**Kick-off: geared servo motor for small robot axes**

Builders of small robots and handling machines need a ready drive for one rotary axis. We will make an AC servo motor with a holding brake, an absolute encoder and a 45:1 planetary gearhead. It is a premium product, at 3,000 a year.

**Rating**
- 100 W at 3,000 r/min motor speed, from a 200 V three-phase servo amplifier.
- Output: 11.5 N·m rated, 34.2 N·m peak, up to 133 r/min.
- Loads at the middle of the output coupling: 800 N across the shaft and 2,800 N pulling outward along it, possibly together.
- Backlash at the output: no more than 4 arc-min.
- With the power off, the output holds against rated torque. 24 V DC frees it.
- At least 200,000 counts per motor turn, and no homing run after a power cut.

**Fit**
- The machine's plate has an 85 H7 bore, open to the front, and four M8 threads on a 105 mm circle.
- The customer's friction coupling takes 42 mm of plain 25 h7 shaft.
- At most 300 mm long over everything, within 100 mm square, sockets included.
- At most 3.7 kg.

**Use**
- IP44, in air up to 40 °C, in any position. The gears are greased for life.
- A fitter must be able to change the motor without opening the gear chamber.

**Our shop**
We are a precision machining and motor assembly shop. We have no machine that can finish gear teeth after hardening, so accuracy has to come from somewhere else.

## Design

All stations are in mm from the mounting face, positive toward the motor.

## What the coupling does to the output

1. **Load case.** The coupling's middle lies at -59. I put the output bearing at -15.5, inside the machine's open bore, so 800 N tilts it with 800 × 43.5 = 34.8 N·m.

2. **One crossed roller bearing.** Two deep-groove bearings 10 mm apart would each take 34.8 / 0.010 = 3.5 kN from tilt alone. They cannot straddle the planets either: the 54 mm carrier leaves 1.15 mm inside the 56.3 mm ring gear. Instead, 36 crossed rollers of 5 mm run on a 64 mm pitch circle.
   - Half of them resist the pull. The worst one carries 2,800/18 = 156 N from pull and 4 × 34.8/(18 × 0.064) = 121 N from tilt along the axis, and 4 × 800/36 = 89 N radially. On a 45° track that is (156 + 121 + 89)/0.707 = 517 N.
   - The relief at the root of the inner track leaves 3.66 mm of contact. The pressure there is 0.418 × √(517 × 206,000/(3.66 × 2.5)) = 1,430 MPa, against about 4,000 for hardened track at rest; its rolling life must still be worked out.
   - The inner track is ground in the carrier, which saves a ring and a fit.

3. **Shaft and screws.** At the shoulder, 21 mm from the load, the 25 mm shaft sees 11 MPa of bending (16.8 N·m), 6 MPa of pull and 11 MPa of torsion. With a factor of 2.5 for the R0.8 fillet that makes √((2.5 × 17)² + 3 × (2.5 × 11)²) = 64 MPa, against about 250 for C45 in fatigue. The shaft is a separate C45 piece on six M6 screws; the worst sees 2,800/6 + 4 × 800 × 32/(6 × 45) = 846 N, and needs 34.2/(6 × 0.0225 × 0.1) = 2,533 N more to pass the torque by friction; at class 8.8 it clamps with about 8 kN. Eight M3 screws hold the outer race; the worst sees 2,800/8 + 4 × 800 × 51/(8 × 78) = 612 N, against about 2.2 kN of clamping at that class.

## Getting 45:1 inside 100 mm

4. **Two stages.** One stage with a 12-tooth sun needs a ring of 12 × 44 = 528 teeth, or 317 mm at module 0.6. Two stages of 9 and 5 share one 96-tooth ring: suns of 12 and 24, planets of 42 and 36.

5. **The 5:1 stage goes last.** It has room for four planets, with 3 mm between tips. At peak each mesh carries 34.2/(4 × 0.018)/2 = 238 N. With the 9:1 stage last, three planets would carry 352 N per mesh on a sun half the size.

6. **Accuracy without finishing the flanks.** Suns and planets are 16MnCr5 with a case of only 0.15 mm, so hobbed flanks move little. The ring is 42CrMo4, quenched and tempered before broaching and never heated afterwards. It is held at its flange only. Its sleeve has 0.9 mm behind the teeth, so it bends where a planet runs out; I estimate that 0.02 mm costs a planet 100 N.

7. **Backlash.** Tooth thinning gives (0.010 + 0.004)/2/18 = 0.00039 rad, or 1.3 arc-min, in the last stage and 4.8/5 = 1.0 from the first. Needle clearance of 0.003 mm adds 0.7. The total is 3.0.

## A motor that comes off

8. **Separate input shaft.** Cutting the input sun on the rotor would save much of the 30.5 mm neck, but removing the motor would open the gears. So the sun has its own sealed 6902 bearing, and a slit sleeve clamps the 8 mm motor shaft. An M8 plug in the neck gives the key access. I estimate that the clamp holds 2 N·m at the worst fit, against a 0.95 N·m peak.

9. **Motor.** It is 40 mm square, with twelve teeth and eight poles. Sixty 0.5 mm sheets make a 36 mm core 30 long, with a 0.35 mm air gap. At an estimated 0.36 N·m/A, 0.9 A gives 0.32 N·m, which is 100 W at 3,000 r/min. Two magnet rows offset by 7.5° cancel each other's cogging. The output gets 0.32 × 45 × 0.8 = 11.5 N·m, and 34.2 from 0.95.

10. **Brake on the rotor.** At the output, the same friction disc would need 11.5/(2 × 0.28 × 0.01075) = 1.9 kN of spring. On the rotor, six 12.5 N springs give 2 × 0.28 × 75 × 0.01075 = 0.45 N·m, or 20 N·m at the output before gear friction. The magnet works across 0.15 mm.

11. **Encoder.** An 18-bit glass disc gives 262,144 counts. A magnet and a battery-backed sensor count turns. The disc runs 0.4 mm over its grating and is set by a gauge, which takes up the motor's length tolerances.

12. **Leads.** Power, brake and encoder sockets sit on one side and reach 30.5 mm from the axis, inside the flange's outline. Phase leads pass through a potted slot in the frame. Brake leads drop through a 6 mm window onto a plug. The encoder leads have a loop, so the cover lifts far enough to unplug them.

## Making 3,000 a year

- **Gear housing:** A356, gravity die cast for its square flange and round barrels, then machined. The ring gear's register is bored last, within 0.02 of the bearing spigot.
- **Adapter and motor flange:** 6061, turned from bar. Their shapes do not call for a die.
- **Stator frame and brake housing:** sawn from 6063 extrusion, which gives the screw grooves free.
- **Steel housings are out:** gear housing and adapter hold about 190 cm³, so steel would add 1.0 kg.
- **Carrier and races:** turned, hardened and ground on the tracks.
- **Gears:** hobbed, except the broached ring.
- **Laminations:** stamped. **Insulators, magnet rings, encoder base and cover:** moulded; the base and cover have draft.
- **Brake plates and carrier ring:** laser cut. Armature, spacers and friction disc are machined to thickness, because they set the air gap.
- **Bought:** rollers, cages, pins, ball bearings, seals, circlips, magnets, sockets, optics, hot-surface sign and screws.

## Assembly and service

1. Fit planets, washers and pins in the output carrier. Lay in the rollers, close the races and press in the seal.
2. Screw on the housing and slide in the ring gear.
3. Build the first stage, slide it in and grease.
4. Fit bearing, input sun and clamp in the adapter. Tighten its eight screws while the gears turn, so the ring settles on the planets.
5. Bolt on the output shaft.
6. Build the rotor into the flange, then add the potted stator, brake, rear bearing and housing, encoder, cover, sockets and hot-surface sign.
7. Enter the motor, tighten two M4 screws, then the clamp, and close the plug.

To change the motor, prop the arm, take out the plug, release the brake, turn the shaft until the clamp screw faces the hole, and reverse the rest of step 7. The adapter and its sealed bearing stay on the gears.

With the brake released or the motor removed, nothing holds the arm, and it could drop on the fitter. Our manual demands a prop from the machine's builder that carries it until the new motor is clamped and its brake closed, and follows it through the 360/45 = 8° of one motor turn.

## Check against the brief

| Target | Verdict |
|---|---|
| 100 W, 11.5 and 34.2 N·m | To be tested; rests on the torque constant and 80% efficiency |
| 45:1 | Met, 9 × 5 |
| 133 r/min | To be tested; 6,000 r/min at the motor, estimated at 141 V |
| 800 N and 2,800 N | Met by calculation at shaft, hub screws and race screws, and at the track when at rest; the track's rolling life isn't shown |
| Backlash 4 arc-min | 3.0 calculated; to be tested |
| Holds rated torque | 20 N·m calculated, 16 with the softer springs; friction to be tested |
| Frees at 24 V | Not shown at the worst tolerances; needs softer springs, then a test |
| 200,000 counts, no homing | 262,144 by design; needs detector and turn sensor laid out on the board, then a test, and the backup battery |
| Plate and coupling | Met: 85 h7 pilot, four 9 mm holes on 105, 25 h7 × 42 |
| 300 long, 100 square | Met: 269.5 and 90 |
| 3.7 kg | Met: about 3.0 calculated, 3.3 specified |
| IP44, any position, greased for life | To be tested |
| 40 °C air | Not shown at the brake's connector, which needs a higher rating or a cooler coil, then a test; winding estimated at 109 °C |
| Motor change | Met as to the gears, but not safe until the arm has its prop; the brake needs 24 V while the clamp screw is turned to the plug's hole |
| Premium cost, 3,000 a year | Not costed; machine hours are still to be worked out |

Weak spots still open:
- The backlash holds only with planets picked by size; the size classes have yet to be set.
- With every brake tolerance against it, I estimate 86 N of pull against 82 N of spring. That is too close, so the springs must be softer: 60 N in all would still hold 2 × 0.28 × 60 × 0.01075 × 45 = 16 N·m.
- The brake yoke may reach 97 °C, and its connector is good for 105. On an estimate that is too little: the connector needs a higher rating, or the coil a lower voltage once it has pulled in. The housing round so hot a yoke can burn a hand, so a hot-surface sign 17 mm wide sits on it between the brake and encoder sockets, where a hand reaches for the plugs, and the manual calls for a ventilated guard on the machine wherever the motor can be reached; yoke and winding must be tested with such a guard on, as it may hold heat in.
- The encoder's detector chip is a special part, and its pin-out is still assumed. Neither it nor the turn sensor is in the model yet; the board must be laid out with both.

No motor leaves us without the manual that calls for prop and guard. We have yet to ask the machine's builders whether they can fit both.

design.py (build123d, millimetres) builds the pieces and their assembly, and ends with product, the parts list, where each made piece names the folder of its shop programs. Its other words: bodies: what moves as one, the first standing still; joins: how the copies of a body hold; joints: a tree, each at 0 in the pose drawn; after: joints that move first; stops: copies that meet at the end of a range; couples: gears, screws, belts and cables; springs: their two ends; cables: drawn only; order: each copy with the way it comes from, and how far; show: about six seconds of the product at work; stands: false if it is held, hung or bolted down; mounted: what a wall, door or bench holds; planet: wheels on a carrier; in_place: wound, tied or threaded where it sits; yearly: how many are made in a year; spec: the ratings, loads, sizes and flows of such a product; drives: what moves each axis; tools: tool points with their payload; tolerances: datums, sizes and fits that matter, by piece. Part 1 of 3:

FILE: design.py
"""Geared AC servo motor: a 100 W motor with brake and absolute encoder on a 45:1 two-stage planetary gearhead.

Every piece has its axis on z, which points from the output shaft to the encoder; x points away from the sockets, y up.
A name that ends in _AT is a station: a distance along the axis from the mounting face.
Turned contours list their corners as (diameter, z), with a chamfer "C0.5" or a radius "R1" where there is one.
"""
import math

from build123d import *


# ---------------------------------------------------------------- fits and threads
SLIP = 0.02  # off a spigot in an H7 bore
GRIP = 0.04  # onto a spigot that is pressed in
SEAT = 0.006  # onto a journal, or off a bore, that grips a bearing ring
REGISTER = 0.006  # off a spigot that centres the output bearing or the code disc
BOND = 0.04  # off a seat that is glued or set in sealant
PITCH = {2: 0.4, 3: 0.5, 4: 0.7, 6: 1.0, 8: 1.25}
CLEAR = {2: 2.4, 3: 3.4, 4: 4.5, 6: 6.6}
HEAD_BORE = {2: 4.3, 3: 6, 6: 11}
POINT = 0.3  # a 118 degree drill point, in diameters
EDGE_BREAK = 0.3  # at the mouths of holes that a hand meets


def around(count, start=0.0):
    return [start + k * 360 / count for k in range(count)]


def polar(r, angle):
    return r * math.cos(math.radians(angle)), r * math.sin(math.radians(angle))


def circle_of(diameter, angles):
    return [polar(diameter / 2, a) for a in angles]


# ---------------------------------------------------------------- gearing
MODULE, PRESSURE_ANGLE, SHIFT = 0.6, 20, 0.3  # suns are shifted out, planets and ring in
RING_TEETH, RING_TIP_D = 96, 56.3
IN_SUN_TEETH, IN_PLANET_TEETH, IN_PLANET_W, IN_ANGLES = 12, 42, 8, around(3)
OUT_SUN_TEETH, OUT_PLANET_TEETH, OUT_PLANET_W, OUT_ANGLES = 24, 36, 10, around(4)
# Off each tooth. At the output: 1.3 arc-min from the second stage, 1.0 from the first and 0.7 from the needles, 3 in all.
# Planets are picked by size; what run-out is left bends the ring's thin sleeve, and the first carrier centres itself in its meshes
THINNING = {IN_SUN_TEETH: 0.005, IN_PLANET_TEETH: 0.02, OUT_SUN_TEETH: 0.006, OUT_PLANET_TEETH: 0.004, RING_TEETH: 0}
CASE_DEPTH = 0.25 * MODULE
IN_RATIO, OUT_RATIO = 1 + RING_TEETH / IN_SUN_TEETH, 1 + RING_TEETH / OUT_SUN_TEETH
IN_PCD, OUT_PCD = MODULE * (IN_SUN_TEETH + IN_PLANET_TEETH), MODULE * (OUT_SUN_TEETH + OUT_PLANET_TEETH)
PIN_D, IN_PIN_L, OUT_PIN_L, NEEDLE_CAGE_D = 6, 17.8, 21.8, 9  # needle cages K6x9 on bearing-grade pins
PLANET_BORE = NEEDLE_CAGE_D + 0.003  # the cages are picked by needle grade to keep this running clearance
PIN_HOLE = PIN_D - 0.03  # an undersize reamer
THRUST_D, THRUST_T, END_PLAY = 12, 0.5, 0.2
IN_GAP, OUT_GAP = (w + 2 * THRUST_T + END_PLAY for w in (IN_PLANET_W, OUT_PLANET_W))
OUT_STAGE_AT, FIRST_CARRIER_AT = 0, 18  # middle of the output planets; the first carrier's thrust face
IN_STAGE_AT = FIRST_CARRIER_AT + IN_GAP / 2


def tip_d(teeth, shift):
    return MODULE * (teeth + 2 + 2 * shift)


def root_d(teeth, shift):
    return MODULE * (teeth - 2.5 + 2 * shift)


# ---------------------------------------------------------------- ball bearings: bore, outside, width, inner ring's outside
BEARINGS = {"686": (6, 13, 5, 8.2), "6902": (15, 28, 7, 19.2), "698": (8, 19, 6, 11.5), "626": (6, 19, 6, 10.2)}
PILOT_BORE, PILOT_OD, PILOT_W, _ = BEARINGS["686"]
INPUT_BORE, INPUT_OD, INPUT_W, _ = BEARINGS["6902"]
FRONT_BORE, FRONT_OD, FRONT_W, _ = BEARINGS["698"]
REAR_BORE, REAR_OD, REAR_W, _ = BEARINGS["626"]
SHIELD_RECESS = 0.3
# circlips: groove diameter, groove width, thickness, the diameters of the free edge and over the plier lugs
INPUT_BORE_CLIP, INPUT_SHAFT_CLIP = (29.4, 1.3, 1.2, 24, 19.8), (14.3, 1.1, 1, 18.5, 21.5)  # DIN 472 28, DIN 471 15
FRONT_BORE_CLIP, FRONT_SHAFT_CLIP = (20, 1.1, 1, 15.6, 11.8), (7.6, 0.9, 0.8, 10.6, 14)  # DIN 472 19, DIN 471 8
CLAMP_CLIP = (10.5, 1.1, 1, 14.1, 17.1)  # DIN 471 11

# ---------------------------------------------------------------- output shaft
CARRIER_AT = -27
SHAFT_D, SHAFT_L, SHAFT_REACH = 25, 42, 53  # 25 h7 x 42 for a friction coupling
HUB_D, HUB_T = 59, 8.5
STEP_D, HUB_SPIGOT_D, HUB_SPIGOT_L = 30, 24, 4
HUB_PCD, HUB_ANGLES, HUB_HEAD_DEPTH, HUB_THREAD = 45, around(6, 15), 4.3, (9.5, 11.5)  # 6 x M6
OUTPUT_SHAFT = [(SHAFT_D, -SHAFT_REACH, "C1"), (SHAFT_D, SHAFT_L - SHAFT_REACH, "R0.8"), (STEP_D, SHAFT_L - SHAFT_REACH, "C0.3"),
                (STEP_D, -HUB_T, "R0.8"), (HUB_D, -HUB_T, "C0.6"), (HUB_D, 0, "C0.3"), (HUB_SPIGOT_D - SLIP, 0),
                (HUB_SPIGOT_D - SLIP, HUB_SPIGOT_L, "C0.5")]

# ---------------------------------------------------------------- crossed roller bearing
RACE_D, RACE_L, SPIGOT_L = 84, 18, 8
RACE_AT, TRACK_AT = -SPIGOT_L - RACE_L, -15.5
TRACK_PCD, ROLLER_D, ROLLER_L, ROLLERS = 64, 5, 4.8, 36
VEE = ROLLER_D / math.sqrt(2)  # to each corner of the square track; it is gauged, and rollers are picked 0.002 over it for preload
ROLLER_CAGE_T, ROLLER_CAGE_W, ROLLER_WINDOW = 0.5, 8.2, (5.05, 6.7)  # the cage spaces the rollers, and keeps them in while the races close
LAND = 0.5  # from the pitch circle to each ring
SEAL_BORE, SEAL_OD, SEAL_W, SEAL_SEAT, SEAL_STOP_D, SEAL_STOP_T = 55, 63, 5, 5.1, 60.5, 0.9
RUBBER_GRIP = 0.2  # onto a rubber ring that is pressed in, and off the bore of a lip
RACE_RING_D, RACE_SEAT_L, RACE_GRIP = 73, -SPIGOT_L - TRACK_AT, 0.015  # a light press, which leaves the track its size
RACE_NIP = 0.01  # the ring stands proud of its seat, so that the race screws clamp it and the rollers keep their preload
RACE_RING_L = RACE_SEAT_L + RACE_NIP
RACE_SPIGOT_D, RACE_SPIGOT_L = 68, 2.5
RACE_CORD, RACE_REBATE_D, RACE_REBATE_DEPTH = 1, 70.7, 0.78  # O-ring 68 x 1, squeezed 22 %
RACE_PCD, RACE_ANGLES, RACE_THREAD, RACE_HEAD_AT = 78, around(8), (6.3, 7.5), 11.5  # 8 x M3
SPLIT = RACE_L - RACE_SEAT_L
RACE_OUTSIDE = [(RACE_D, 0, "C0.8"), (RACE_D, RACE_L, "C0.3")]
RACE_INSIDE = [(SEAL_OD, 0, "C0.5"), (SEAL_OD, SEAL_SEAT), (SEAL_STOP_D, SEAL_SEAT), (SEAL_STOP_D, SEAL_SEAT + SEAL_STOP_T),
               (TRACK_PCD + 2 * LAND, SEAL_SEAT + SEAL_STOP_T), (TRACK_PCD + 2 * LAND, SPLIT - VEE + LAND), (TRACK_PCD + 2 * VEE, SPLIT), (RACE_RING_D, SPLIT), (RACE_RING_D, RACE_L, "C0.3")]
RACE_RING_OUTSIDE = [(RACE_RING_D + RACE_GRIP, 0, "C0.3"), (RACE_RING_D + RACE_GRIP, RACE_RING_L, "C0.2")]
RACE_RING_INSIDE = [(TRACK_PCD + 2 * VEE, 0), (TRACK_PCD + 2 * LAND, VEE - LAND), (TRACK_PCD + 2 * LAND, RACE_RING_L - RACE_SPIGOT_L - 0.4),
                    (RACE_SPIGOT_D, RACE_RING_L - RACE_SPIGOT_L - 0.4, "R0.5"), (RACE_SPIGOT_D, RACE_RING_L - RACE_REBATE_DEPTH),
                    (RACE_REBATE_D, RACE_RING_L - RACE_REBATE_DEPTH), (RACE_REBATE_D, RACE_RING_L)]

# ---------------------------------------------------------------- output carrier
CAGE_D, CAGE_BORE, CARRIER_L, LAND_L = 54, 26, 37, 8
TRACK_Z, WINDOW_Z = TRACK_AT - CARRIER_AT, OUT_STAGE_AT - CARRIER_AT
WINDOW_W, WINDOW_R, WINDOW_FLOOR = 25.6, 3.2, 8.5
PILOT_AT = -11
PILOT_Z = PILOT_AT - CARRIER_AT
INNER_TRACK = [(TRACK_PCD - 2 * LAND, TRACK_Z - VEE + LAND), (TRACK_PCD - 2 * VEE, TRACK_Z), (TRACK_PCD - 2 * LAND, TRACK_Z + VEE - LAND)]
TRACK_RELIEF = (56.2, 0.9)  # diameter, width
CARRIER_OUTSIDE = [(SEAL_BORE, 0, "C0.8"), (SEAL_BORE, TRACK_Z - LAND_L / 2, "R0.5"), (TRACK_PCD - 2 * LAND, TRACK_Z - LAND_L / 2, "C0.3"), *INNER_TRACK,
                   (TRACK_PCD - 2 * LAND, TRACK_Z + LAND_L / 2, "C0.3"), (CAGE_D, TRACK_Z + LAND_L / 2, "R0.8"), (CAGE_D, CARRIER_L, "C0.5")]
CARRIER_RECESS = [(HUB_SPIGOT_D, 0, "C0.5"), (HUB_SPIGOT_D, HUB_SPIGOT_L + 1), (0, HUB_SPIGOT_L + 1)]
CARRIER_INSIDE = [(0, PILOT_Z - 1), (10, PILOT_Z - 1), (10, PILOT_Z), (PILOT_OD, PILOT_Z), (PILOT_OD, WINDOW_Z - OUT_GAP / 2, "C0.3"),
                  (CAGE_BORE, WINDOW_Z - OUT_GAP / 2), (CAGE_BORE, CARRIER_L, "C0.5")]  # the pilot bearing slides into its seat

# ---------------------------------------------------------------- first carrier and output sun
PLATE_D, PLATE_T, CARRIER_RING_T, CARRIER_RING_BORE = 44, 4.8, 4, 20
SPLINE_BORE, SPLINE_D, SPLINE_GRIP = 13.8, 15, 0.02  # the sun's own teeth, topped, are pressed into the plate
PIP_D, PIP_Z, SPLINE_END, CARRIER_FLOAT = 3, 0.1, -0.2, 0.4  # a pip on the axis meets the input sun if the carrier drifts back
JOURNAL_Z = PILOT_AT - FIRST_CARRIER_AT
OUT_SUN_Z = JOURNAL_Z + PILOT_W + 0.7
OUTPUT_SUN = [(PILOT_BORE + SEAT, JOURNAL_Z, "C0.4"), (PILOT_BORE + SEAT, JOURNAL_Z + PILOT_W), (8, JOURNAL_Z + PILOT_W), (8, OUT_SUN_Z),
              (tip_d(OUT_SUN_TEETH, SHIFT), OUT_SUN_Z, "C0.3"), (tip_d(OUT_SUN_TEETH, SHIFT), -PLATE_T), (SPLINE_D + SPLINE_GRIP, -PLATE_T),
              (SPLINE_D + SPLINE_GRIP, SPLINE_END, "C0.4"), (PIP_D, SPLINE_END), (PIP_D, PIP_Z)]
PLATE_OUTSIDE = [(PLATE_D, -PLATE_T, "C0.3"), (PLATE_D, 0, "C0.3")]
PLATE_INSIDE = [(SPLINE_BORE, -PLATE_T, "C0.3"), (SPLINE_BORE, 0)]

# ---------------------------------------------------------------- ring gear
RING_AT, RING_FLANGE_D, RING_FLANGE_T, RING_OD, RING_FRONT, RING_REAR = 17, 85, 4, 62.5, -22.5, 10.5
RING_SLEEVE_D = 60.5  # 0.9 behind the teeth: 0.02 of run-out costs an output planet 100 N and the sleeve 140 MPa
COVER_PCD, COVER_ANGLES, COVER_THREAD = 77, around(8, 22.5), (8, 10.5)  # 8 x M4
RING_OUTSIDE = [(RING_SLEEVE_D, RING_FRONT, "C0.2"), (RING_SLEEVE_D, 0, "R1"), (RING_FLANGE_D - SLIP, 0, "C0.3"), (RING_FLANGE_D - SLIP, RING_FLANGE_T, "C0.3"),
                (RING_OD, RING_FLANGE_T, "R0.5"), (RING_OD, RING_REAR, "C0.5")]
RING_INSIDE = [(RING_TIP_D, RING_FRONT, "C0.5"), (RING_TIP_D, RING_REAR, "C0.5")]
O_RING_BORE, O_RING_CORD, REBATE_D, REBATE_DEPTH = 64, 1.5, 67.5, 1.15  # squeezed 23 %

# ---------------------------------------------------------------- gear housing
FLANGE_W, FLANGE_T, FLANGE_CORNER_R = 90, 10, 9  # 120 across the corners
MOUNT_PCD, MOUNT_HOLE, MOUNT_ANGLES = 105, 9, around(4, 45)  # for M8 bolts
SPIGOT_D, CASE_D, CASE_BORE, LIP = 85, 88, 64, 1.9  # 85 h7 pilot
HOUSING_OUTSIDE = [(RACE_SPIGOT_D - REGISTER, -SPIGOT_L - RACE_SPIGOT_L, "C0.4"), (RACE_SPIGOT_D - REGISTER, -SPIGOT_L), (SPIGOT_D, -SPIGOT_L, "C0.4"),
                   (SPIGOT_D, 0), (CASE_D, 0), (CASE_D, RING_AT + LIP, "C0.3")]
HOUSING_INSIDE = [(CASE_BORE, -SPIGOT_L - RACE_SPIGOT_L, "C0.3"), (CASE_BORE, RING_AT - REBATE_DEPTH), (REBATE_D, RING_AT - REBATE_DEPTH),
                  (REBATE_D, RING_AT), (RING_FLANGE_D, RING_AT), (RING_FLANGE_D, RING_AT + LIP, "C0.3")]
AXIS_HEIGHT = FLANGE_W / 2

# ---------------------------------------------------------------- adapter: rear cover and neck in one
ADAPTER_AT, MOTOR_AT, INPUT_AT = RING_AT + RING_FLANGE_T, 66, 50
COVER_D, COVER_T, NECK_D, ADAPTER_L = 89, 14.5, 54, MOTOR_AT - ADAPTER_AT
MOTOR_PILOT_D, MOTOR_PILOT_L, MOTOR_PCD, MOTOR_ANGLES, MOTOR_THREAD = 30, 2.5, 46, around(2, 135), (8, 10.5)  # 40 mm servo flange, 2 x M4
INPUT_Z = INPUT_AT - ADAPTER_AT
ADAPTER_OUTSIDE = [(COVER_D, -LIP, "C0.3"), (COVER_D, COVER_T, "C0.6"), (NECK_D, COVER_T, "R0.8"), (NECK_D, ADAPTER_L, "C0.5")]
ADAPTER_GEAR_SIDE = [(RING_FLANGE_D, -LIP, "C0.3"), (RING_FLANGE_D, 0), (REBATE_D, 0), (REBATE_D, REBATE_DEPTH), (CASE_BORE, REBATE_DEPTH),
                     (CASE_BORE, 8), (PLATE_D + 3, 8), (PLATE_D + 3, 11.5), (INPUT_OD + 4, 11.5), (INPUT_OD + 4, 18.5),
                     (INPUT_OD, 18.5, "C0.5"), (INPUT_OD, INPUT_Z), (24, INPUT_Z), (24, INPUT_Z + 2)]
ADAPTER_MOTOR_SIDE = [(MOTOR_PILOT_D, INPUT_Z + 2), (MOTOR_PILOT_D, ADAPTER_L, "C0.5")]
PLUG_FACE, PLUG_L, PLUG_SPOT_D, PLUG_THREAD = 23.2, 8, 10, (10, 17)  # M8 plug in the key's hole; the thread ends before the clamp ring
PLUG_ANGLE = 270  # underneath

# ---------------------------------------------------------------- input sun and clamp ring
# The sun's collar faces the adapter's circlip and the sun's circlip the adapter's shoulder, so that no lugs meet
IN_SUN_Z, IN_SUN_W, IN_SUN_NECK = FIRST_CARRIER_AT + PIP_Z + CARRIER_FLOAT - INPUT_AT, 8.8, 5.8
CUP_D, CUP_Z, COLLAR_D, COLLAR_L = 12, -11.5, 17.5, 2  # the neck, 11.2 long, lets a hob of 32 run out
SLEEVE_D, SLEEVE_Z, SLEEVE_END, SLEEVE_FLOOR, SLIT = 11, 3, 13, -9.4, 1
INPUT_SUN = [(tip_d(IN_SUN_TEETH, SHIFT), IN_SUN_Z, "C0.3"), (tip_d(IN_SUN_TEETH, SHIFT), IN_SUN_Z + IN_SUN_W), (IN_SUN_NECK, IN_SUN_Z + IN_SUN_W, "R0.8"),
             (IN_SUN_NECK, CUP_Z, "R0.8"), (CUP_D, CUP_Z, "C0.3"), (CUP_D, -INPUT_W - COLLAR_L, "R0.5"), (COLLAR_D, -INPUT_W - COLLAR_L, "C0.3"),
             (COLLAR_D, -INPUT_W, "C0.2"), (INPUT_BORE + SEAT, -INPUT_W), (INPUT_BORE + SEAT, SLEEVE_Z, "C0.5"),
             (SLEEVE_D - SLIP, SLEEVE_Z, "R0.5"), (SLEEVE_D - SLIP, SLEEVE_END, "C0.3")]
CLAMP_D, CLAMP_W, CLAMP_OFFSET, CLAMP_SEAT = 26, 8, 9, 3
CLAMP_AT, CLAMP_CLIP_Z = INPUT_AT + SLEEVE_Z, SLEEVE_Z + CLAMP_W + 0.1  # a circlip keeps the slack ring under the key's hole
CLAMP_OUTSIDE = [(CLAMP_D, 0, "C0.3"), (CLAMP_D, CLAMP_W, "C0.3")]
CLAMP_RELIEF_D, CLAMP_RELIEF_L = 11.6, 3.5  # the ring clears the root of the sleeve's slit, and presses where the halves give
CLAMP_INSIDE = [(CLAMP_RELIEF_D, 0, "C0.3"), (CLAMP_RELIEF_D, CLAMP_RELIEF_L - (CLAMP_RELIEF_D - SLEEVE_D) / 2), (SLEEVE_D, CLAMP_RELIEF_L), (SLEEVE_D, CLAMP_W, "C0.3")]
PLUG_Z = CLAMP_AT + CLAMP_W / 2 - ADAPTER_AT

# ---------------------------------------------------------------- motor flange, stator frame and brake housing
MOTOR_W, MOTOR_CORNER, GROOVE_R, CROWN, DRAFT = 40, 1.5, 3.75, 0.3, 0.5
TIE_ANGLES, TIE_THREAD = around(2, 45), (7.5, 9.5)  # M3, on the same circle as the mounting screws
FLANGE_SCREW_PCD, FLANGE_HEAD_BORE, FLANGE_HEAD_DEPTH = 44, 6.5, 3.2  # M3 in DIN 974-1 counterbores, which leave 1.2 to the sides
MOTOR_FLANGE_T, FRAME_L, BRAKE_HOUSING_L, JOINT_L = 5, 43, 49.5, 2
FRAME_AT = MOTOR_AT + MOTOR_FLANGE_T
BRAKE_HOUSING_AT = FRAME_AT + FRAME_L
ENCODER_AT = BRAKE_HOUSING_AT + BRAKE_HOUSING_L
STATOR_D, STATOR_BORE, STATOR_Z, FRAME_NECK_D = 36, 20, 6, 35.4
SHRINK_FIT = 0.06  # the frame goes on hot; 80 K of warming in use takes back 0.033
FRONT_Z = -1.2  # the front bearing's seat
MOTOR_SPIGOT_D = MOTOR_PILOT_D - SLIP / 2  # the middle of 30 h7
MOTOR_FLANGE_OUTSIDE = [(MOTOR_SPIGOT_D, -MOTOR_PILOT_L, "C0.3"), (MOTOR_SPIGOT_D, 0), (FRAME_NECK_D - BOND, 0),
                        (FRAME_NECK_D - BOND, MOTOR_FLANGE_T + JOINT_L, "C0.3")]
MOTOR_FLANGE_INSIDE = [(16, -MOTOR_PILOT_L), (16, FRONT_Z), (FRONT_OD, FRONT_Z), (FRONT_OD, MOTOR_FLANGE_T + JOINT_L, "C0.3")]
FRAME_INSIDE = [(FRAME_NECK_D, 0, "C0.3"), (FRAME_NECK_D, STATOR_Z), (STATOR_D, STATOR_Z), (STATOR_D, FRAME_L, "C0.3")]
BRAKE_BORE, YOKE_D, YOKE_SEAT_Z = 33.5, 33, 43.5
REAR_Z, WAVE_GAP, BOSS_D, BOSS_L = 44, 1, 22, 2.5  # the wave washer presses from 0.25 to 1.7, and its gap holds 0.2 each way
BRAKE_HOUSING_OUTSIDE = [(STATOR_D - BOND, -JOINT_L, "C0.3"), (STATOR_D - BOND, BRAKE_HOUSING_L), (BOSS_D, BRAKE_HOUSING_L), (BOSS_D, BRAKE_HOUSING_L + BOSS_L, "C0.5")]
BRAKE_HOUSING_INSIDE = [(BRAKE_BORE, -JOINT_L, "C0.2"), (BRAKE_BORE, YOKE_SEAT_Z - 4.5), (YOKE_D, YOKE_SEAT_Z - 4), (YOKE_D, YOKE_SEAT_Z),
                        (REAR_OD, YOKE_SEAT_Z, "C0.3"), (REAR_OD, REAR_Z + REAR_W + WAVE_GAP), (13, REAR_Z + REAR_W + WAVE_GAP), (13, BRAKE_HOUSING_L + BOSS_L)]

# ---------------------------------------------------------------- stator and rotor
STATOR_AT = FRAME_AT + STATOR_Z
SHEET_T, SHEETS, TOOTH_ANGLES = 0.5, 60, around(12)
STACK_L = SHEET_T * SHEETS
TOOTH_W, SLOT_OPENING, SHOE_R, SLOT_FLOOR_R, CLOCK_NOTCH = 2.7, 1.5, 10.9, 16.45, 1.2  # 1.6 T in the teeth and 1.5 in the yoke, when hot
INSULATOR_D, INSULATOR_T, END_TURN, RIM_BORE, LIP_W = 34.6, 1, 2.2, 32.8, 0.8
GATE_FLAT = 0.5  # sinks the gate's vestige inside the rim's circle, clear of the frame; the rim follows it with an even wall
COIL_FROM, COIL_TO, COIL_TURNS, COIL_WIRE = 11.1, 15.8, 88, 0.25  # 0.36 N m an ampere when hot, 141 V at top speed, 9.4 ohm a phase
NEEDLE_LANE = 1  # between neighbouring coils; the enamelled wire fills 62 % of what is left of the lined slot
PAPER_T, SHIELD_D, SHIELD_BORE = 0.13, 35, 16  # insulating paper in the slots, and between the end turns and the flange
MANDREL_D, RESIN_FRONT, RESIN_REAR = STATOR_BORE + 0.2, 3.7, 4.7  # the potting's bore, and its length beyond each end of the stack
MAGNET_ANGLES, MAGNET_ARC, CORE_D, MAGNET_D, WRAP_D = around(8), 39, 15, 19, 19.3
MAGNET_L, MAGNET_SKEW = STACK_L / 2, 180 / math.lcm(len(TOOTH_ANGLES), len(MAGNET_ANGLES))  # two rows, offset so that each cancels the other's cogging
MAGNET_PLACES = [(row * MAGNET_L, a + row * MAGNET_SKEW) for row in (0, 1) for a in MAGNET_ANGLES]
MAGNET_RING_T, MAGNET_RIB = 1.5, (1.4, 0.8, 2.5)  # ribs that space the magnets: radial, across, long
MOTOR_SHAFT_L, SHOULDER_D, TAIL_D = 25, 10.5, 4  # 8 h6 x 25
CORE_Z, CORE_END = STATOR_AT - MAGNET_RING_T - MOTOR_AT, STATOR_AT + STACK_L + MAGNET_RING_T - MOTOR_AT
BRAKE_HUB_Z, REAR_JOURNAL_Z = 49, BRAKE_HOUSING_AT + REAR_Z - MOTOR_AT
DISC_HUB_Z, DISC_SETTING, TAIL_L = 102, 0.6, 5.9  # the disc's hub slides this far each way, and is locked with a gauge between disc and grating
TAIL_Z = DISC_HUB_Z - DISC_SETTING
MOTOR_SHAFT = [(FRONT_BORE, -MOTOR_SHAFT_L, "C0.5"), (FRONT_BORE, FRONT_Z), (FRONT_BORE + SEAT, FRONT_Z), (FRONT_BORE + SEAT, FRONT_Z + FRONT_W),
               (SHOULDER_D, FRONT_Z + FRONT_W, "C0.2"), (SHOULDER_D, CORE_Z, "R0.8"),
               (CORE_D - BOND, CORE_Z, "C0.3"), (CORE_D - BOND, CORE_END, "C0.3"), (SHOULDER_D, CORE_END, "R0.8"), (SHOULDER_D, BRAKE_HUB_Z, "C0.2"),
               (FRONT_BORE - SLIP, BRAKE_HUB_Z), (FRONT_BORE - SLIP, REAR_JOURNAL_Z, "C0.3"), (REAR_BORE + SEAT, REAR_JOURNAL_Z), (REAR_BORE + SEAT, TAIL_Z, "C0.3"),
               (TAIL_D - REGISTER, TAIL_Z), (TAIL_D - REGISTER, TAIL_Z + TAIL_L, "C0.3")]
SET_SCREW_Z, SET_SCREW_TURN = 3, 90  # from each hub's front face; from the sockets' side
SHAFT_FLATS = [(BRAKE_HUB_Z + SET_SCREW_Z, 4, 3.5), (DISC_HUB_Z + SET_SCREW_Z, 3.4, 1.7)]  # middle, length, distance from the axis

# ---------------------------------------------------------------- brake
YOKE_L, COIL_WINDOW_D, COIL_WINDOW_L, POLE_D, POLE_SEAT_D, POLE_BORE = 27, 24, 23, 16, 13, 9  # pulls 110 N across the gap, hot and at 21.6 V
RESIDUAL_GAP = 0.03  # the inner pole stands back, so that the armature drops when the current stops; both pole faces are ground
YOKE_AT = BRAKE_HOUSING_AT + YOKE_SEAT_Z - YOKE_L
AIR_GAP, ARMATURE_T, DISC_T, FIXED_PLATE_T = 0.15, 2.8, 3.5, 1.8  # spacers, armature and disc are machined in thickness, which holds the gap to 0.03
ARMATURE_AT = YOKE_AT - AIR_GAP - ARMATURE_T
DISC_AT = ARMATURE_AT - DISC_T
FIXED_PLATE_AT = DISC_AT - FIXED_PLATE_T
BRAKE_PLATE_D, ARMATURE_BORE, FIXED_PLATE_BORE, DISC_D = 32.6, 9.5, 15.6, 24
LINING_BORE, LINING_STEP = 19, 0.3  # only the rim rubs: 75 N hold 0.45 N m at a friction of 0.28, and 0.64 at the lining's 0.4
BRAKE_PCD, SPACER_ANGLES, SPRING_ANGLES, YOKE_ANGLES, YOKE_THREAD, YOKE_HEAD_DEPTH = 28.5, around(3), around(6, 30), around(3, 60), (5.2, 6.6), 2.2
SPACER_D, SPACER_BORE, SPACER_L, NOTCH_W = 3.5, 2.2, YOKE_AT - DISC_AT, 3.8
SPRING_D, SPRING_WIRE, SPRING_COILS, SPRING_FREE, POCKET_D, POCKET_DEPTH = 2.6, 0.45, 14, 14.3, 2.8, 10  # 12.5 N each as fitted
SPRING_L = POCKET_DEPTH + AIR_GAP
YOKE_LEAD_W, YOKE_LEAD_Z = 4.4, 3.6  # a notch for the coil's header
COIL_HEADER_SIZE, COIL_PLUG_SIZE, COIL_HEADER_R = (3.2, 4.25, 4.2), (2.2, 3, 4), 12.1  # along the axis, across, outward
COIL_WAYS = [side * 1.25 / 2 for side in (-1, 1)]  # Molex PicoBlade, which bears the yoke's heat
COIL_HEADER_AT = YOKE_AT + YOKE_LEAD_Z - COIL_HEADER_SIZE[0] / 2
YOKE_OUTSIDE = [(YOKE_D - 2 * SLIP, 0, "C0.2"), (YOKE_D - 2 * SLIP, YOKE_L, "C0.5")]
YOKE_INSIDE = [(COIL_WINDOW_D, 0, "C0.2"), (COIL_WINDOW_D, COIL_WINDOW_L), (POLE_SEAT_D, COIL_WINDOW_L, "C0.3"), (POLE_SEAT_D, YOKE_L)]
POLE_OUTSIDE = [(POLE_D, RESIDUAL_GAP, "C0.2"), (POLE_D, COIL_WINDOW_L), (POLE_SEAT_D + GRIP, COIL_WINDOW_L), (POLE_SEAT_D + GRIP, YOKE_L - 0.2, "C0.3")]
POLE_INSIDE = [(POLE_BORE, RESIDUAL_GAP), (POLE_BORE, YOKE_L - 0.2)]
BRAKE_HUB_D, BRAKE_COLLAR_L, BRAKE_HUB_L, SQUARE, SQUARE_R, SQUARE_PLAY, SQUARE_LEAD = 15, 6, 11.8, 11, 1.5, 0.15, 0.5
BRAKE_HUB_OUTSIDE = [(BRAKE_HUB_D, 0, "C0.3"), (BRAKE_HUB_D, BRAKE_HUB_L)]
BRAKE_HUB_INSIDE = [(FRONT_BORE, 0, "C0.3"), (FRONT_BORE, BRAKE_HUB_L)]

# ---------------------------------------------------------------- encoder
DECK_Z, DECK_T, DECK_D, DECK_BORE = 2.7, 1.5, 25.5, 10.8
BASE_OUTSIDE = [(DECK_D, 0), (DECK_D - 0.2, DECK_Z + DECK_T)]
BASE_INSIDE = [(BOSS_D + 0.1, 0), (BOSS_D + 0.1, DECK_Z, "R0.8"), (DECK_BORE, DECK_Z), (DECK_BORE, DECK_Z + DECK_T)]
POST_PCD, POST_ANGLES, POST_D, POST_L = 26.6, around(3), 4.4, 14.1
LAMP_R, LAMP_ANGLE, LAMP_D, LAMP_L, LAMP_TUBE_W, LAMP_TUBE_TOP, LAMP_SLOT = 8.5, 60, 3.6, 6.3, 6, 10.6, 1.8  # the disc runs 0.4 over the grating
GRATING_W, GRATING_T, GRATING_POCKET, CODE_DISC_D, CODE_DISC_BORE, CODE_DISC_T = 4, 0.5, 0.3, 21, 7, 1
GUARD_BORE, GUARD_D, GUARD_TOP, GUARD_ROOT_R = 23.1, 25.1, 13.3, 0.6  # a wall between two posts keeps the signal leads off the disc
DISC_HUB_AT, DISC_HUB_D, DISC_HUB_L, TURN_MAGNET_L = MOTOR_AT + DISC_HUB_Z, 10, 7, 2
DISC_SEAT_D = CODE_DISC_BORE - 0.2  # room to centre the disc by its track, on the turning rotor, before the glue is cured
DISC_HUB_OUTSIDE = [(DISC_HUB_D, 0, "C0.3"), (DISC_HUB_D, DISC_HUB_L), (DISC_SEAT_D, DISC_HUB_L), (DISC_SEAT_D, DISC_HUB_L + CODE_DISC_T, "C0.2")]
DISC_HUB_INSIDE = [(TAIL_D, 0, "C0.3"), (TAIL_D, DISC_HUB_L + CODE_DISC_T - TURN_MAGNET_L), (TAIL_D + 0.1, DISC_HUB_L + CODE_DISC_T - TURN_MAGNET_L),
                   (TAIL_D + 0.1, DISC_HUB_L + CODE_DISC_T)]
BOARD_AT, BOARD_D, BOARD_T, BOARD_FLAT, BOARD_HOLE = ENCODER_AT + POST_L, 32, 1.6, 12, 2.2
HEADER_X, HEADER_Y, HEADER_SIZE, PLUG_SIZE, HEADER_WAYS = -9, 2.5, (4.25, 8, 2.9), (5, 7, 2.1), 6  # JST SH, side entry
LAMP_PADS, LAMP_PAD_HOLE = [polar(13.4, LAMP_ANGLE + side * 4.5) for side in (-1, 1)], 0.7
CAP_W, CAP_L, CAP_WALL = 39.8, 25.2, 1.8
CAP_ROOF_R, CAP_CORNER_R = CAP_WALL / 2, 1.2  # inside: under the roof, and between the walls
GASKET_T, GASKET_BORE, GASKET_NOTCH = 1, 32.6, 2.4
CAP_FOOT, CAP_FOOT_H = ((18, 8.5), (19.7, 12.2)), 0.8  # a foot beside each screw stops the gasket's squeeze at 20 %
CAP_RIB_W, CAP_RIB_REACH, TAPPING_DEPTH = 3.8, 13.4, 5.4  # ribs that take the socket's screws in blind holes
CAP_AT = ENCODER_AT + CAP_FOOT_H
CAP_PCD, CAP_ANGLES, CAP_THREAD, CAP_SEAT_Z, CAP_BOSS_D, CAP_NOTCH = 38, around(4, 30), (7, 8.4), 23.1, 5, 4.8
CAP_SCREW_L, CAP_SEAT_D = 30, 8  # the wall runs round the recess of each head
LUG_Z, LUG_T = 2.7, 3.2

# ---------------------------------------------------------------- sockets: station and height of the nose, the face that they sit on
POWER_AT, POWER_Y, POWER_FACE = 106.5, -6.4, MOTOR_W / 2
BRAKE_SOCKET_AT, BRAKE_SOCKET_Y, BRAKE_FACE = 132, 4, MOTOR_W / 2
SIGNAL_AT, SIGNAL_Y = 177.5, 4.5
# about each nose, along the axis and upward: the base from corner to corner, screws, contacts
POWER_BASE, POWER_SCREWS, POWER_PINS = ((-11, -10.8), (7.3, 16.4)), [(-8, -6.9), (4.3, 13.4)], [(0, 2.4 * k - 3.6) for k in range(4)]
BRAKE_BASE, BRAKE_SCREWS, BRAKE_PINS = ((-11.5, -11), (9, 8.3)), [(-8, -7), (6.2, 5.6)], [(0, -1.6), (0, 1.6)]
SIGNAL_BASE, SIGNAL_SCREWS, SIGNAL_PINS = ((-11, -11), (11.3, 10.5)), [(-8.7, -8), (8.7, -0.5)], [(2 * i, 2 * j) for j in (-1, 0, 1) for i in (-1, 0, 1)]
# what stands on each base: corners, height, corner radius
POWER_STEPS = [(((-5, -7.5), (4.6, 10.4)), 4.4, 2)]
BRAKE_STEPS = [(((-5.3, -9), (9, 10.5)), 5.5, 1), (((-5.3, 8.8), (-3.5, 12.5)), 6.2, 0.5), (((-4.3, -5.2), (4.3, 5.2)), 6.7, 2.6)]
SIGNAL_STEPS = [(((-9.5, 9), (11.8, 12.8)), 2.6, 0.8), (((-6.4, -9), (7.4, 7.4)), 4.6, 2.5), (((5, -3.6), (11.8, 3.6)), 4.6, 1.5)]
SOCKET_FOOT, CONTACT_D, CONTACT_L, CONTACT_FREE = 1.8, 0.7, 5, 2
POWER_FLOOR, BRAKE_FLOOR, SIGNAL_FLOOR = 6, 7.8, 4  # the contacts stand free above these; the phases end inside the plastic, 3 from the frame
SOCKET_SEAL_T, SOCKET_BOSS_D, SOCKET_BOSS_H = 0.9, 3.6, 0.7  # a boss round each screw stops the seal's squeeze at 22 %
SIGNAL_WINDOW, TAPPING_HOLE = ((-4, -3.3), (4, 4.1)), 1.8
POWER_ROOMS, BRAKE_ROOMS = [((-9.8, -3.6), (6.1, 7)), ((-3.5, -5.5), (6.1, 0))], [((-3.3, -7.5), (3.7, 2.6))]  # for the leads
EARTH_SCREW, LUG_SHEET, SOCKET_THREAD = (-7, -1), 0.3, (4.2, 5.5)
EARTH_SPOT_D, EARTH_WASHER_T = 5, 0.3  # bare metal under a serrated washer
LEAD_SLOT, LEAD_SLOT_R, LEAD_SLOT_DEPTH = ((1, -4.4), (5.2, 6.2)), 1.6, 7  # the potting fills it, and holds the phase leads off its edges
POTTING_PLUG_L = 3.8  # a plug keeps the resin out of the rear screw's hole
BRAKE_LEAD, BRAKE_LEAD_D = (COIL_HEADER_AT - BRAKE_SOCKET_AT, -BRAKE_SOCKET_Y), 6  # a window over the coil's header
BRAKE_LEAD_RISE = 2.4  # of the leads over the window's rim
SIGN_AT, SIGN_D, SIGN_CORNER_R, SIGN_T = 152.2, 22, 1.5, 0.15  # the hot-surface sign, between the brake and encoder sockets


# ================================================================ sketches and cutters
def turned(outside, inside=()):
    """The half section of a turned piece: the outside from front to rear, and the bore likewise."""
    corners = [*outside, *inside[::-1]] if inside else [(0, outside[0][1]), *outside, (0, outside[-1][1])]
    with BuildSketch(Plane.XZ) as section:
        Polygon(*[(c[0] / 2, c[1]) for c in corners], align=None)
        for d, z, edge in (c for c in corners if len(c) > 2):
            corner = section.vertices().sort_by_distance((d / 2, z, 0))[0]
            (chamfer if edge[0] == "C" else fillet)(corner, float(edge[1:]))
    return section.sketch


def bore_of(inside):
    """The half section of what a bore takes away, with the chamfers at its two mouths."""
    (d0, z0, edge0), *middle, (d1, z1, edge1) = inside
    c0, c1 = float(edge0[1:]), float(edge1[1:])
    return turned([(d0 + 2 * c0, z0), (d0, z0 + c0), *middle, (d1, z1 - c1), (d1 + 2 * c1, z1)])


def band(d1, d2, z, width):
    """The half section of a ring or groove between two diameters."""
    return turned([(max(d1, d2), z), (max(d1, d2), z + width)], [(min(d1, d2), z), (min(d1, d2), z + width)])


def drilled(d, depth):
    """A blind hole with its drill point, from z = 0 down."""
    with BuildPart() as hole:
        revolve(turned([(d, -depth), (d, 0)], [(0, -depth - POINT * d), (0, 0)]), Axis.Z)
    return hole.part


def tapped(d, depths):
    """A blind tapped hole, from z = 0 down: the depths of thread and of drilling."""
    with BuildPart() as hole:
        Cylinder(d / 2, depths[0], align=(Align.CENTER, Align.CENTER, Align.MAX))
        add(drilled(round(d - PITCH[d], 1), depths[1]))
    return hole.part


def socket_side(face, z, y):
    """A plane on the side that carries the sockets: x along the axis, y upward."""
    return Plane((-face, y, z), x_dir=(0, 0, 1), z_dir=(-1, 0, 0))


def flank(teeth, shift, thinning, low, high, steps=4):
    """An involute flank between two radii, as (radius, angle from the tooth's middle)."""
    alpha = math.radians(PRESSURE_ANGLE)
    base = MODULE * teeth / 2 * math.cos(alpha)
    half = (math.pi / 2 + 2 * shift * math.tan(alpha) - thinning / MODULE) / teeth + math.tan(alpha) - alpha
    first, last = (math.sqrt(max(r / base, 1) ** 2 - 1) for r in (low, high))
    rolls = [math.sqrt(first ** 2 + (last ** 2 - first ** 2) * k / steps) for k in range(steps + 1)]
    return [(base * math.hypot(1, t), math.degrees(half - t + math.atan(t))) for t in rolls]


def pattern_of(side, teeth):
    """Tooth spaces all round, from one flank; a tooth stands on +x."""
    with BuildSketch() as space:
        with BuildLine():
            for way in (-1, 1):
                Spline(*[polar(r, way * b) for r, b in side[1:]])
                Line(*[polar(r, way * b) for r, b in side[:2]])
            for r, b in (side[0], side[-1]):
                ThreePointArc(*[polar(r, way * b) for way in (-1, 0, 1)])
        make_face()
    with BuildSketch() as spaces:
        with PolarLocations(0, teeth, 180 / teeth):
            add(space.sketch)
    return spaces.sketch


def gear_flank(teeth, shift):
    """From the root of a hobbed tooth space outward, as (radius, angle from the space's middle)."""
    root = root_d(teeth, shift) / 2
    side = [(r, 180 / teeth - b) for r, b in flank(teeth, shift, THINNING[teeth], root + 0.3 * MODULE, tip_d(teeth, shift) / 2 + 0.05)]
    return [(root, 0.8 * side[0][1]), *side]


def ring_flank(steps=4):
    """From the bore outward along a broached tooth space."""
    side = flank(RING_TEETH, -SHIFT, -THINNING[RING_TEETH], RING_TIP_D / 2, tip_d(RING_TEETH, -SHIFT) / 2 + 0.25 * MODULE, steps)
    return [(RING_TIP_D / 2 - 0.2, side[0][1]), *side]


def spline_flank(steps=4):
    """Likewise in the first carrier, whose spaces take the output sun's teeth without play."""
    side = flank(OUT_SUN_TEETH, SHIFT, THINNING[OUT_SUN_TEETH], SPLINE_BORE / 2, SPLINE_D / 2, steps)
    return [(SPLINE_BORE / 2 - 0.2, side[0][1]), *side]


def tooth_gaps(teeth, shift):
    return pattern_of(gear_flank(teeth, shift), teeth)


def motor_outline(width, grooves=(), crown=0.0, groove_r=GROOVE_R):
    """The motor's square, with corner grooves for screw heads and a low crown on the faces that carry no socket."""
    with BuildSketch() as outline:
        Rectangle(width, width)
        chamfer(outline.vertices(), MOTOR_CORNER)
        if crown:
            Circle(width / 2 + crown)
            with Locations((-width, 0)):
                Rectangle(width, width, mode=Mode.SUBTRACT)
        for x, y in circle_of(MOTOR_PCD, grooves):
            with Locations((x + math.copysign(10 - groove_r, x), y + math.copysign(10 - groove_r, y))):
                RectangleRounded(20, 20, groove_r, mode=Mode.SUBTRACT)
    return outline.sketch


def patch(corners, radius):
    """A rounded rectangle from corner to corner."""
    (x0, y0), (x1, y1) = corners
    with BuildSketch() as shape:
        with Locations(((x0 + x1) / 2, (y0 + y1) / 2)):
            RectangleRounded(x1 - x0, y1 - y0, radius)
    return shape.sketch


UP = (Align.CENTER, Align.CENTER, Align.MIN)
DOWN = (Align.CENTER, Align.CENTER, Align.MAX)


# ================================================================ gearhead
def make_output_shaft():
    with BuildPart() as shaft:
        revolve(turned(OUTPUT_SHAFT), Axis.Z)
        with Locations(*[(x, y, -HUB_T) for x, y in circle_of(HUB_PCD, HUB_ANGLES)]):
            Cylinder(CLEAR[6] / 2, HUB_T, align=UP, mode=Mode.SUBTRACT)
            Cylinder(HEAD_BORE[6] / 2, HUB_HEAD_DEPTH, align=UP, mode=Mode.SUBTRACT)
        faces = shaft.faces().filter_by(Plane.XY).sort_by(SortBy.AREA)[-2:]
        chamfer([edge for face in faces for edge in face.edges() if edge.radius < HEAD_BORE[6]], EDGE_BREAK)
    return shaft.part


def make_output_carrier():
    with BuildPart() as carrier:
        revolve(turned(CARRIER_OUTSIDE, CARRIER_RECESS + CARRIER_INSIDE), Axis.Z)
        revolve(band(TRACK_RELIEF[0], TRACK_PCD, TRACK_Z - TRACK_RELIEF[1] / 2, TRACK_RELIEF[1]), Axis.Z, mode=Mode.SUBTRACT)
        with BuildSketch(*[Plane((*polar(WINDOW_FLOOR, a), WINDOW_Z), x_dir=(*polar(1, a + 90), 0), z_dir=(*polar(1, a), 0)) for a in OUT_ANGLES]):
            RectangleRounded(WINDOW_W, OUT_GAP, WINDOW_R)
        extrude(amount=CAGE_D / 2, mode=Mode.SUBTRACT)
        with Locations(*[(x, y, CARRIER_L) for x, y in circle_of(OUT_PCD, OUT_ANGLES)]):
            Cylinder(PIN_HOLE / 2, OUT_PIN_L + 0.5, align=DOWN, mode=Mode.SUBTRACT)
            add(drilled(PIN_D - 0.2, OUT_PIN_L + 1.2), mode=Mode.SUBTRACT)
        with Locations(*[Pos(x, y) * Rot(180, 0, 0) for x, y in circle_of(HUB_PCD, HUB_ANGLES)]):
            add(tapped(6, HUB_THREAD), mode=Mode.SUBTRACT)
    return carrier.part


def make_outer_race():
    with BuildPart() as race:
        revolve(turned(RACE_OUTSIDE, RACE_INSIDE), Axis.Z)
        with Locations(*[(x, y, RACE_L) for x, y in circle_of(RACE_PCD, RACE_ANGLES)]):
            add(tapped(3, RACE_THREAD), mode=Mode.SUBTRACT)
    return race.part


def make_race_ring():
    """The rear half of the outer track; it goes in after the rollers."""
    with BuildPart() as ring:
        revolve(turned(RACE_RING_OUTSIDE, RACE_RING_INSIDE), Axis.Z)
    return ring.part


def make_gear_housing():
    with BuildPart() as housing:
        with BuildSketch():
            RectangleRounded(FLANGE_W, FLANGE_W, FLANGE_CORNER_R)
            Circle(COVER_PCD / 2, mode=Mode.SUBTRACT)
        extrude(amount=FLANGE_T)
        revolve(turned(HOUSING_OUTSIDE, HOUSING_INSIDE), Axis.Z)
        with Locations(*circle_of(MOUNT_PCD, MOUNT_ANGLES)):
            Hole(MOUNT_HOLE / 2)
        with Locations(*[(x, y, RING_AT) for x, y in circle_of(RACE_PCD, RACE_ANGLES)]):
            CounterBoreHole(CLEAR[3] / 2, HEAD_BORE[3] / 2, RING_AT - RACE_HEAD_AT)
        with Locations(*[(x, y, RING_AT) for x, y in circle_of(COVER_PCD, COVER_ANGLES)]):
            add(tapped(4, COVER_THREAD), mode=Mode.SUBTRACT)
    return housing.part


def make_ring_gear():
    """Held at its flange only, so that the thin sleeve gives to the output planets."""
    with BuildPart() as ring:
        revolve(turned(RING_OUTSIDE, RING_INSIDE), Axis.Z)
        extrude(pattern_of(ring_flank(), RING_TEETH), RING_REAR - RING_FRONT, both=True, mode=Mode.SUBTRACT)
        with Locations(*circle_of(COVER_PCD, COVER_ANGLES)):
            Hole(CLEAR[4] / 2)
    return ring.part


def planet_contours(teeth, width):
    tip = tip_d(teeth, -SHIFT)
    return [(tip, -width / 2, "C0.3"), (tip, width / 2, "C0.3")], [(PLANET_BORE, -width / 2, "C0.3"), (PLANET_BORE, width / 2, "C0.3")]


def planet(teeth, width):
    with BuildPart() as gear:
        revolve(turned(*planet_contours(teeth, width)), Axis.Z)
        extrude(tooth_gaps(teeth, -SHIFT), width, both=True, mode=Mode.SUBTRACT)
    return gear.part


def make_output_planet():
    return planet(OUT_PLANET_TEETH, OUT_PLANET_W)


def make_input_planet():
    return planet(IN_PLANET_TEETH, IN_PLANET_W)


def make_output_sun():
    """Its teeth run right through, so that the hob clears both ends."""
    with BuildPart() as sun:
        revolve(turned(OUTPUT_SUN), Axis.Z)
        extrude(tooth_gaps(OUT_SUN_TEETH, SHIFT), OUT_SUN_Z, dir=(0, 0, 1), mode=Mode.SUBTRACT)
    return sun.part


def make_first_carrier():
    with BuildPart() as carrier:
        revolve(turned(PLATE_OUTSIDE, PLATE_INSIDE), Axis.Z)
        extrude(Rot(0, 0, 180 / OUT_SUN_TEETH) * pattern_of(spline_flank(), OUT_SUN_TEETH), PLATE_T, both=True, mode=Mode.SUBTRACT)
        with Locations(*circle_of(IN_PCD, IN_ANGLES)):
            Hole(PIN_HOLE / 2)
    return carrier.part

def make_carrier_ring():
    with BuildPart() as ring:
        with BuildSketch():
            Circle(PLATE_D / 2)
            Circle(CARRIER_RING_BORE / 2, mode=Mode.SUBTRACT)
        extrude(amount=CARRIER_RING_T)
        with Locations(*circle_of(IN_PCD, IN_ANGLES)):
            Hole(PIN_HOLE / 2)
    return ring.part


def make_input_sun():
    with BuildPart() as sun:
        revolve(turned(INPUT_SUN), Axis.Z)
        extrude(Pos(0, 0, IN_SUN_Z) * tooth_gaps(IN_SUN_TEETH, SHIFT), IN_SUN_W, dir=(0, 0, 1), mode=Mode.SUBTRACT)
        for clip, z in ((INPUT_SHAFT_CLIP, 0), (CLAMP_CLIP, CLAMP_CLIP_Z)):
            revolve(band(clip[0], COLLAR_D, z, clip[1]), Axis.Z, mode=Mode.SUBTRACT)
        with Locations((0, 0, SLEEVE_END)):
            Cylinder(FRONT_BORE / 2, SLEEVE_END - SLEEVE_FLOOR, align=DOWN, mode=Mode.SUBTRACT)
            Cylinder(FRONT_BORE / 2 - 0.1, SLEEVE_END - SLEEVE_FLOOR + 0.4, align=DOWN, mode=Mode.SUBTRACT)
            Cone(FRONT_BORE / 2, FRONT_BORE / 2 + 0.3, 0.3, align=DOWN, mode=Mode.SUBTRACT)
            Box(SLIT, COLLAR_D, SLEEVE_END - SLEEVE_Z - 0.5, align=DOWN, mode=Mode.SUBTRACT)
    return sun.part


def make_clamp_ring():
    with BuildPart() as ring:
        revolve(turned(CLAMP_OUTSIDE, CLAMP_INSIDE), Axis.Z)
        Box(SLIT, CLAMP_D, CLAMP_W, align=(Align.CENTER, Align.MIN, Align.MIN), mode=Mode.SUBTRACT)
        with Locations(Plane((0, CLAMP_OFFSET, CLAMP_W / 2), z_dir=(1, 0, 0))):
            Cylinder(3 / 2, CLAMP_D, align=DOWN, mode=Mode.SUBTRACT)
            Cylinder(CLEAR[3] / 2, CLAMP_D, align=UP, mode=Mode.SUBTRACT)
        with BuildSketch(Plane.YZ.offset(CLAMP_SEAT)):
            with Locations((CLAMP_OFFSET + CLAMP_D / 4, CLAMP_W / 2)):
                SlotCenterToCenter(CLAMP_D / 2, HEAD_BORE[3])
        extrude(amount=CLAMP_D, mode=Mode.SUBTRACT)
    return ring.part


def make_adapter():
    with BuildPart() as adapter:
        revolve(turned(ADAPTER_OUTSIDE, ADAPTER_GEAR_SIDE + ADAPTER_MOTOR_SIDE), Axis.Z)
        revolve(band(INPUT_BORE, INPUT_BORE_CLIP[0], INPUT_Z - INPUT_W - INPUT_BORE_CLIP[1], INPUT_BORE_CLIP[1]), Axis.Z, mode=Mode.SUBTRACT)
        with Locations(*circle_of(COVER_PCD, COVER_ANGLES)):
            Hole(CLEAR[4] / 2)
        with Locations(*[(x, y, ADAPTER_L) for x, y in circle_of(MOTOR_PCD, MOTOR_ANGLES)]):
            add(tapped(4, MOTOR_THREAD), mode=Mode.SUBTRACT)
        with Locations(Rot(0, 0, PLUG_ANGLE) * Pos(PLUG_FACE, CLAMP_OFFSET, PLUG_Z) * Rot(0, 90, 0)):
            Cylinder(PLUG_SPOT_D / 2, PLUG_L, align=UP, mode=Mode.SUBTRACT)
            add(tapped(8, PLUG_THREAD), mode=Mode.SUBTRACT)
    return adapter.part


# ================================================================ motor
def make_motor_flange():
    with BuildPart() as flange:
        with BuildSketch():
            add(motor_outline(MOTOR_W))
            Circle(MOTOR_PILOT_D / 2, mode=Mode.SUBTRACT)
        extrude(amount=MOTOR_FLANGE_T)
        revolve(turned(MOTOR_FLANGE_OUTSIDE, MOTOR_FLANGE_INSIDE), Axis.Z)
        revolve(band(FRONT_BORE, FRONT_BORE_CLIP[0], FRONT_Z + FRONT_W, FRONT_BORE_CLIP[1]), Axis.Z, mode=Mode.SUBTRACT)
        with Locations(*circle_of(MOTOR_PCD, MOTOR_ANGLES)):
            Hole(CLEAR[4] / 2)
        with Locations(*[Pos(x, y) * Rot(180, 0, 0) for x, y in circle_of(FLANGE_SCREW_PCD, TIE_ANGLES)]):
            CounterBoreHole(CLEAR[3] / 2, FLANGE_HEAD_BORE / 2, FLANGE_HEAD_DEPTH)
    return flange.part


def make_stator_frame():
    with BuildPart() as frame:
        extrude(motor_outline(MOTOR_W, MOTOR_ANGLES), FRAME_L)
        revolve(bore_of(FRAME_INSIDE), Axis.Z, mode=Mode.SUBTRACT)
        with Locations(*[Pos(x, y, z) * Rot(turn, 0, 0) for pcd, z, turn in ((FLANGE_SCREW_PCD, 0, 180), (MOTOR_PCD, FRAME_L, 0)) for x, y in circle_of(pcd, TIE_ANGLES)]):
            add(tapped(3, TIE_THREAD), mode=Mode.SUBTRACT)
        side = socket_side(POWER_FACE, POWER_AT - FRAME_AT, POWER_Y)
        extrude(side * patch(LEAD_SLOT, LEAD_SLOT_R), -LEAD_SLOT_DEPTH, mode=Mode.SUBTRACT)
        with Locations(side):
            with Locations(POWER_SCREWS[0]):
                add(tapped(2, SOCKET_THREAD), mode=Mode.SUBTRACT)
            with Locations(POWER_SCREWS[1], EARTH_SCREW):
                Cylinder(2 / 2, 6, align=DOWN, mode=Mode.SUBTRACT)
            with Locations(EARTH_SCREW):
                Cylinder(EARTH_SPOT_D / 2, EARTH_WASHER_T, align=DOWN, mode=Mode.SUBTRACT)
    return frame.part


def brake_housing_outline():
    return motor_outline(MOTOR_W, MOTOR_ANGLES, CROWN)


def make_brake_housing():
    """Brake housing and rear bearing bracket in one."""
    with BuildPart() as housing:
        with BuildSketch():
            add(brake_housing_outline())
            Circle(FRAME_NECK_D / 2, mode=Mode.SUBTRACT)
        extrude(amount=BRAKE_HOUSING_L)
        revolve(turned(BRAKE_HOUSING_OUTSIDE, BRAKE_HOUSING_INSIDE), Axis.Z)
        with Locations(*circle_of(MOTOR_PCD, TIE_ANGLES)):
            Hole(CLEAR[3] / 2)
        with Locations((0, 0, BRAKE_HOUSING_L)):
            with Locations(*circle_of(BRAKE_PCD, YOKE_ANGLES)):
                CounterBoreHole(CLEAR[2] / 2, HEAD_BORE[2] / 2, YOKE_HEAD_DEPTH, 7)
            with Locations(*circle_of(POST_PCD, POST_ANGLES)):
                Cylinder(2 / 2, 7, align=DOWN, mode=Mode.SUBTRACT)
            with Locations(*circle_of(CAP_PCD, CAP_ANGLES)):
                add(tapped(2, CAP_THREAD), mode=Mode.SUBTRACT)
        side = socket_side(BRAKE_FACE, BRAKE_SOCKET_AT - BRAKE_HOUSING_AT, BRAKE_SOCKET_Y)
        with Locations(side):
            with Locations(*BRAKE_SCREWS):
                Cylinder(2 / 2, 8, align=DOWN, mode=Mode.SUBTRACT)
            with Locations(BRAKE_LEAD):
                Cylinder(BRAKE_LEAD_D / 2, 5, align=DOWN, mode=Mode.SUBTRACT)
    return housing.part


def slot_corners():
    """One winding slot, its middle on +x, from the air gap outward and back: (x, y, corner radius)."""
    half = math.radians(180 / len(TOOTH_ANGLES))
    on_tooth = lambda r: (r * math.cos(half) + TOOTH_W / 2 * math.sin(half), r * math.sin(half) - TOOTH_W / 2 * math.cos(half))
    side = [(STATOR_BORE / 2 - 0.5, SLOT_OPENING / 2, 0), (SHOE_R - 0.3, SLOT_OPENING / 2, 0), (*on_tooth(SHOE_R), 0.3), (*on_tooth(SLOT_FLOOR_R - 0.1), 0.4)]
    return [*side, (SLOT_FLOOR_R, 0, 0), *[(x, -y, r) for x, y, r in side[::-1]]]


def slot_outline():
    with BuildSketch() as slot:
        Polygon(*[c[:2] for c in slot_corners()[::-1]], align=None)
        for x, y, r in (c for c in slot_corners() if c[2]):
            fillet(slot.vertices().sort_by_distance((x, y, 0))[0], r)
    return slot.sketch


def stator_outline(outside, bore):
    with BuildSketch() as outline:
        Circle(outside / 2)
        Circle(bore / 2, mode=Mode.SUBTRACT)
        with PolarLocations(0, len(TOOTH_ANGLES), 180 / len(TOOTH_ANGLES)):
            add(slot_outline(), mode=Mode.SUBTRACT)
    return outline.sketch


def make_lamination():
    """A notch behind one tooth clocks the sheets in the stack, and the stack in the frame."""
    with BuildPart() as sheet:
        extrude(stator_outline(STATOR_D + SHRINK_FIT, STATOR_BORE), SHEET_T)
        with Locations((STATOR_D / 2, 0)):
            Hole(CLOCK_NOTCH / 2)
    return sheet.part


def flatted(d):
    """A circle with the gate's flat on +x."""
    with BuildSketch() as disc:
        Circle(d / 2)
        with Locations((d - GATE_FLAT, 0)):
            Rectangle(d, d, mode=Mode.SUBTRACT)
    return disc.sketch


def insulator_body():
    with BuildPart() as insulator:
        extrude(stator_outline(INSULATOR_D, MANDREL_D), INSULATOR_T)
        with BuildSketch(Plane.XY.offset(INSULATOR_T)):
            Circle(INSULATOR_D / 2)
            add(flatted(RIM_BORE), mode=Mode.SUBTRACT)
            with PolarLocations(MANDREL_D / 2 + 0.1 + LIP_W / 2, len(TOOTH_ANGLES)):
                Rectangle(LIP_W, TOOTH_W - 0.2)
        extrude(amount=END_TURN)
    return insulator.part
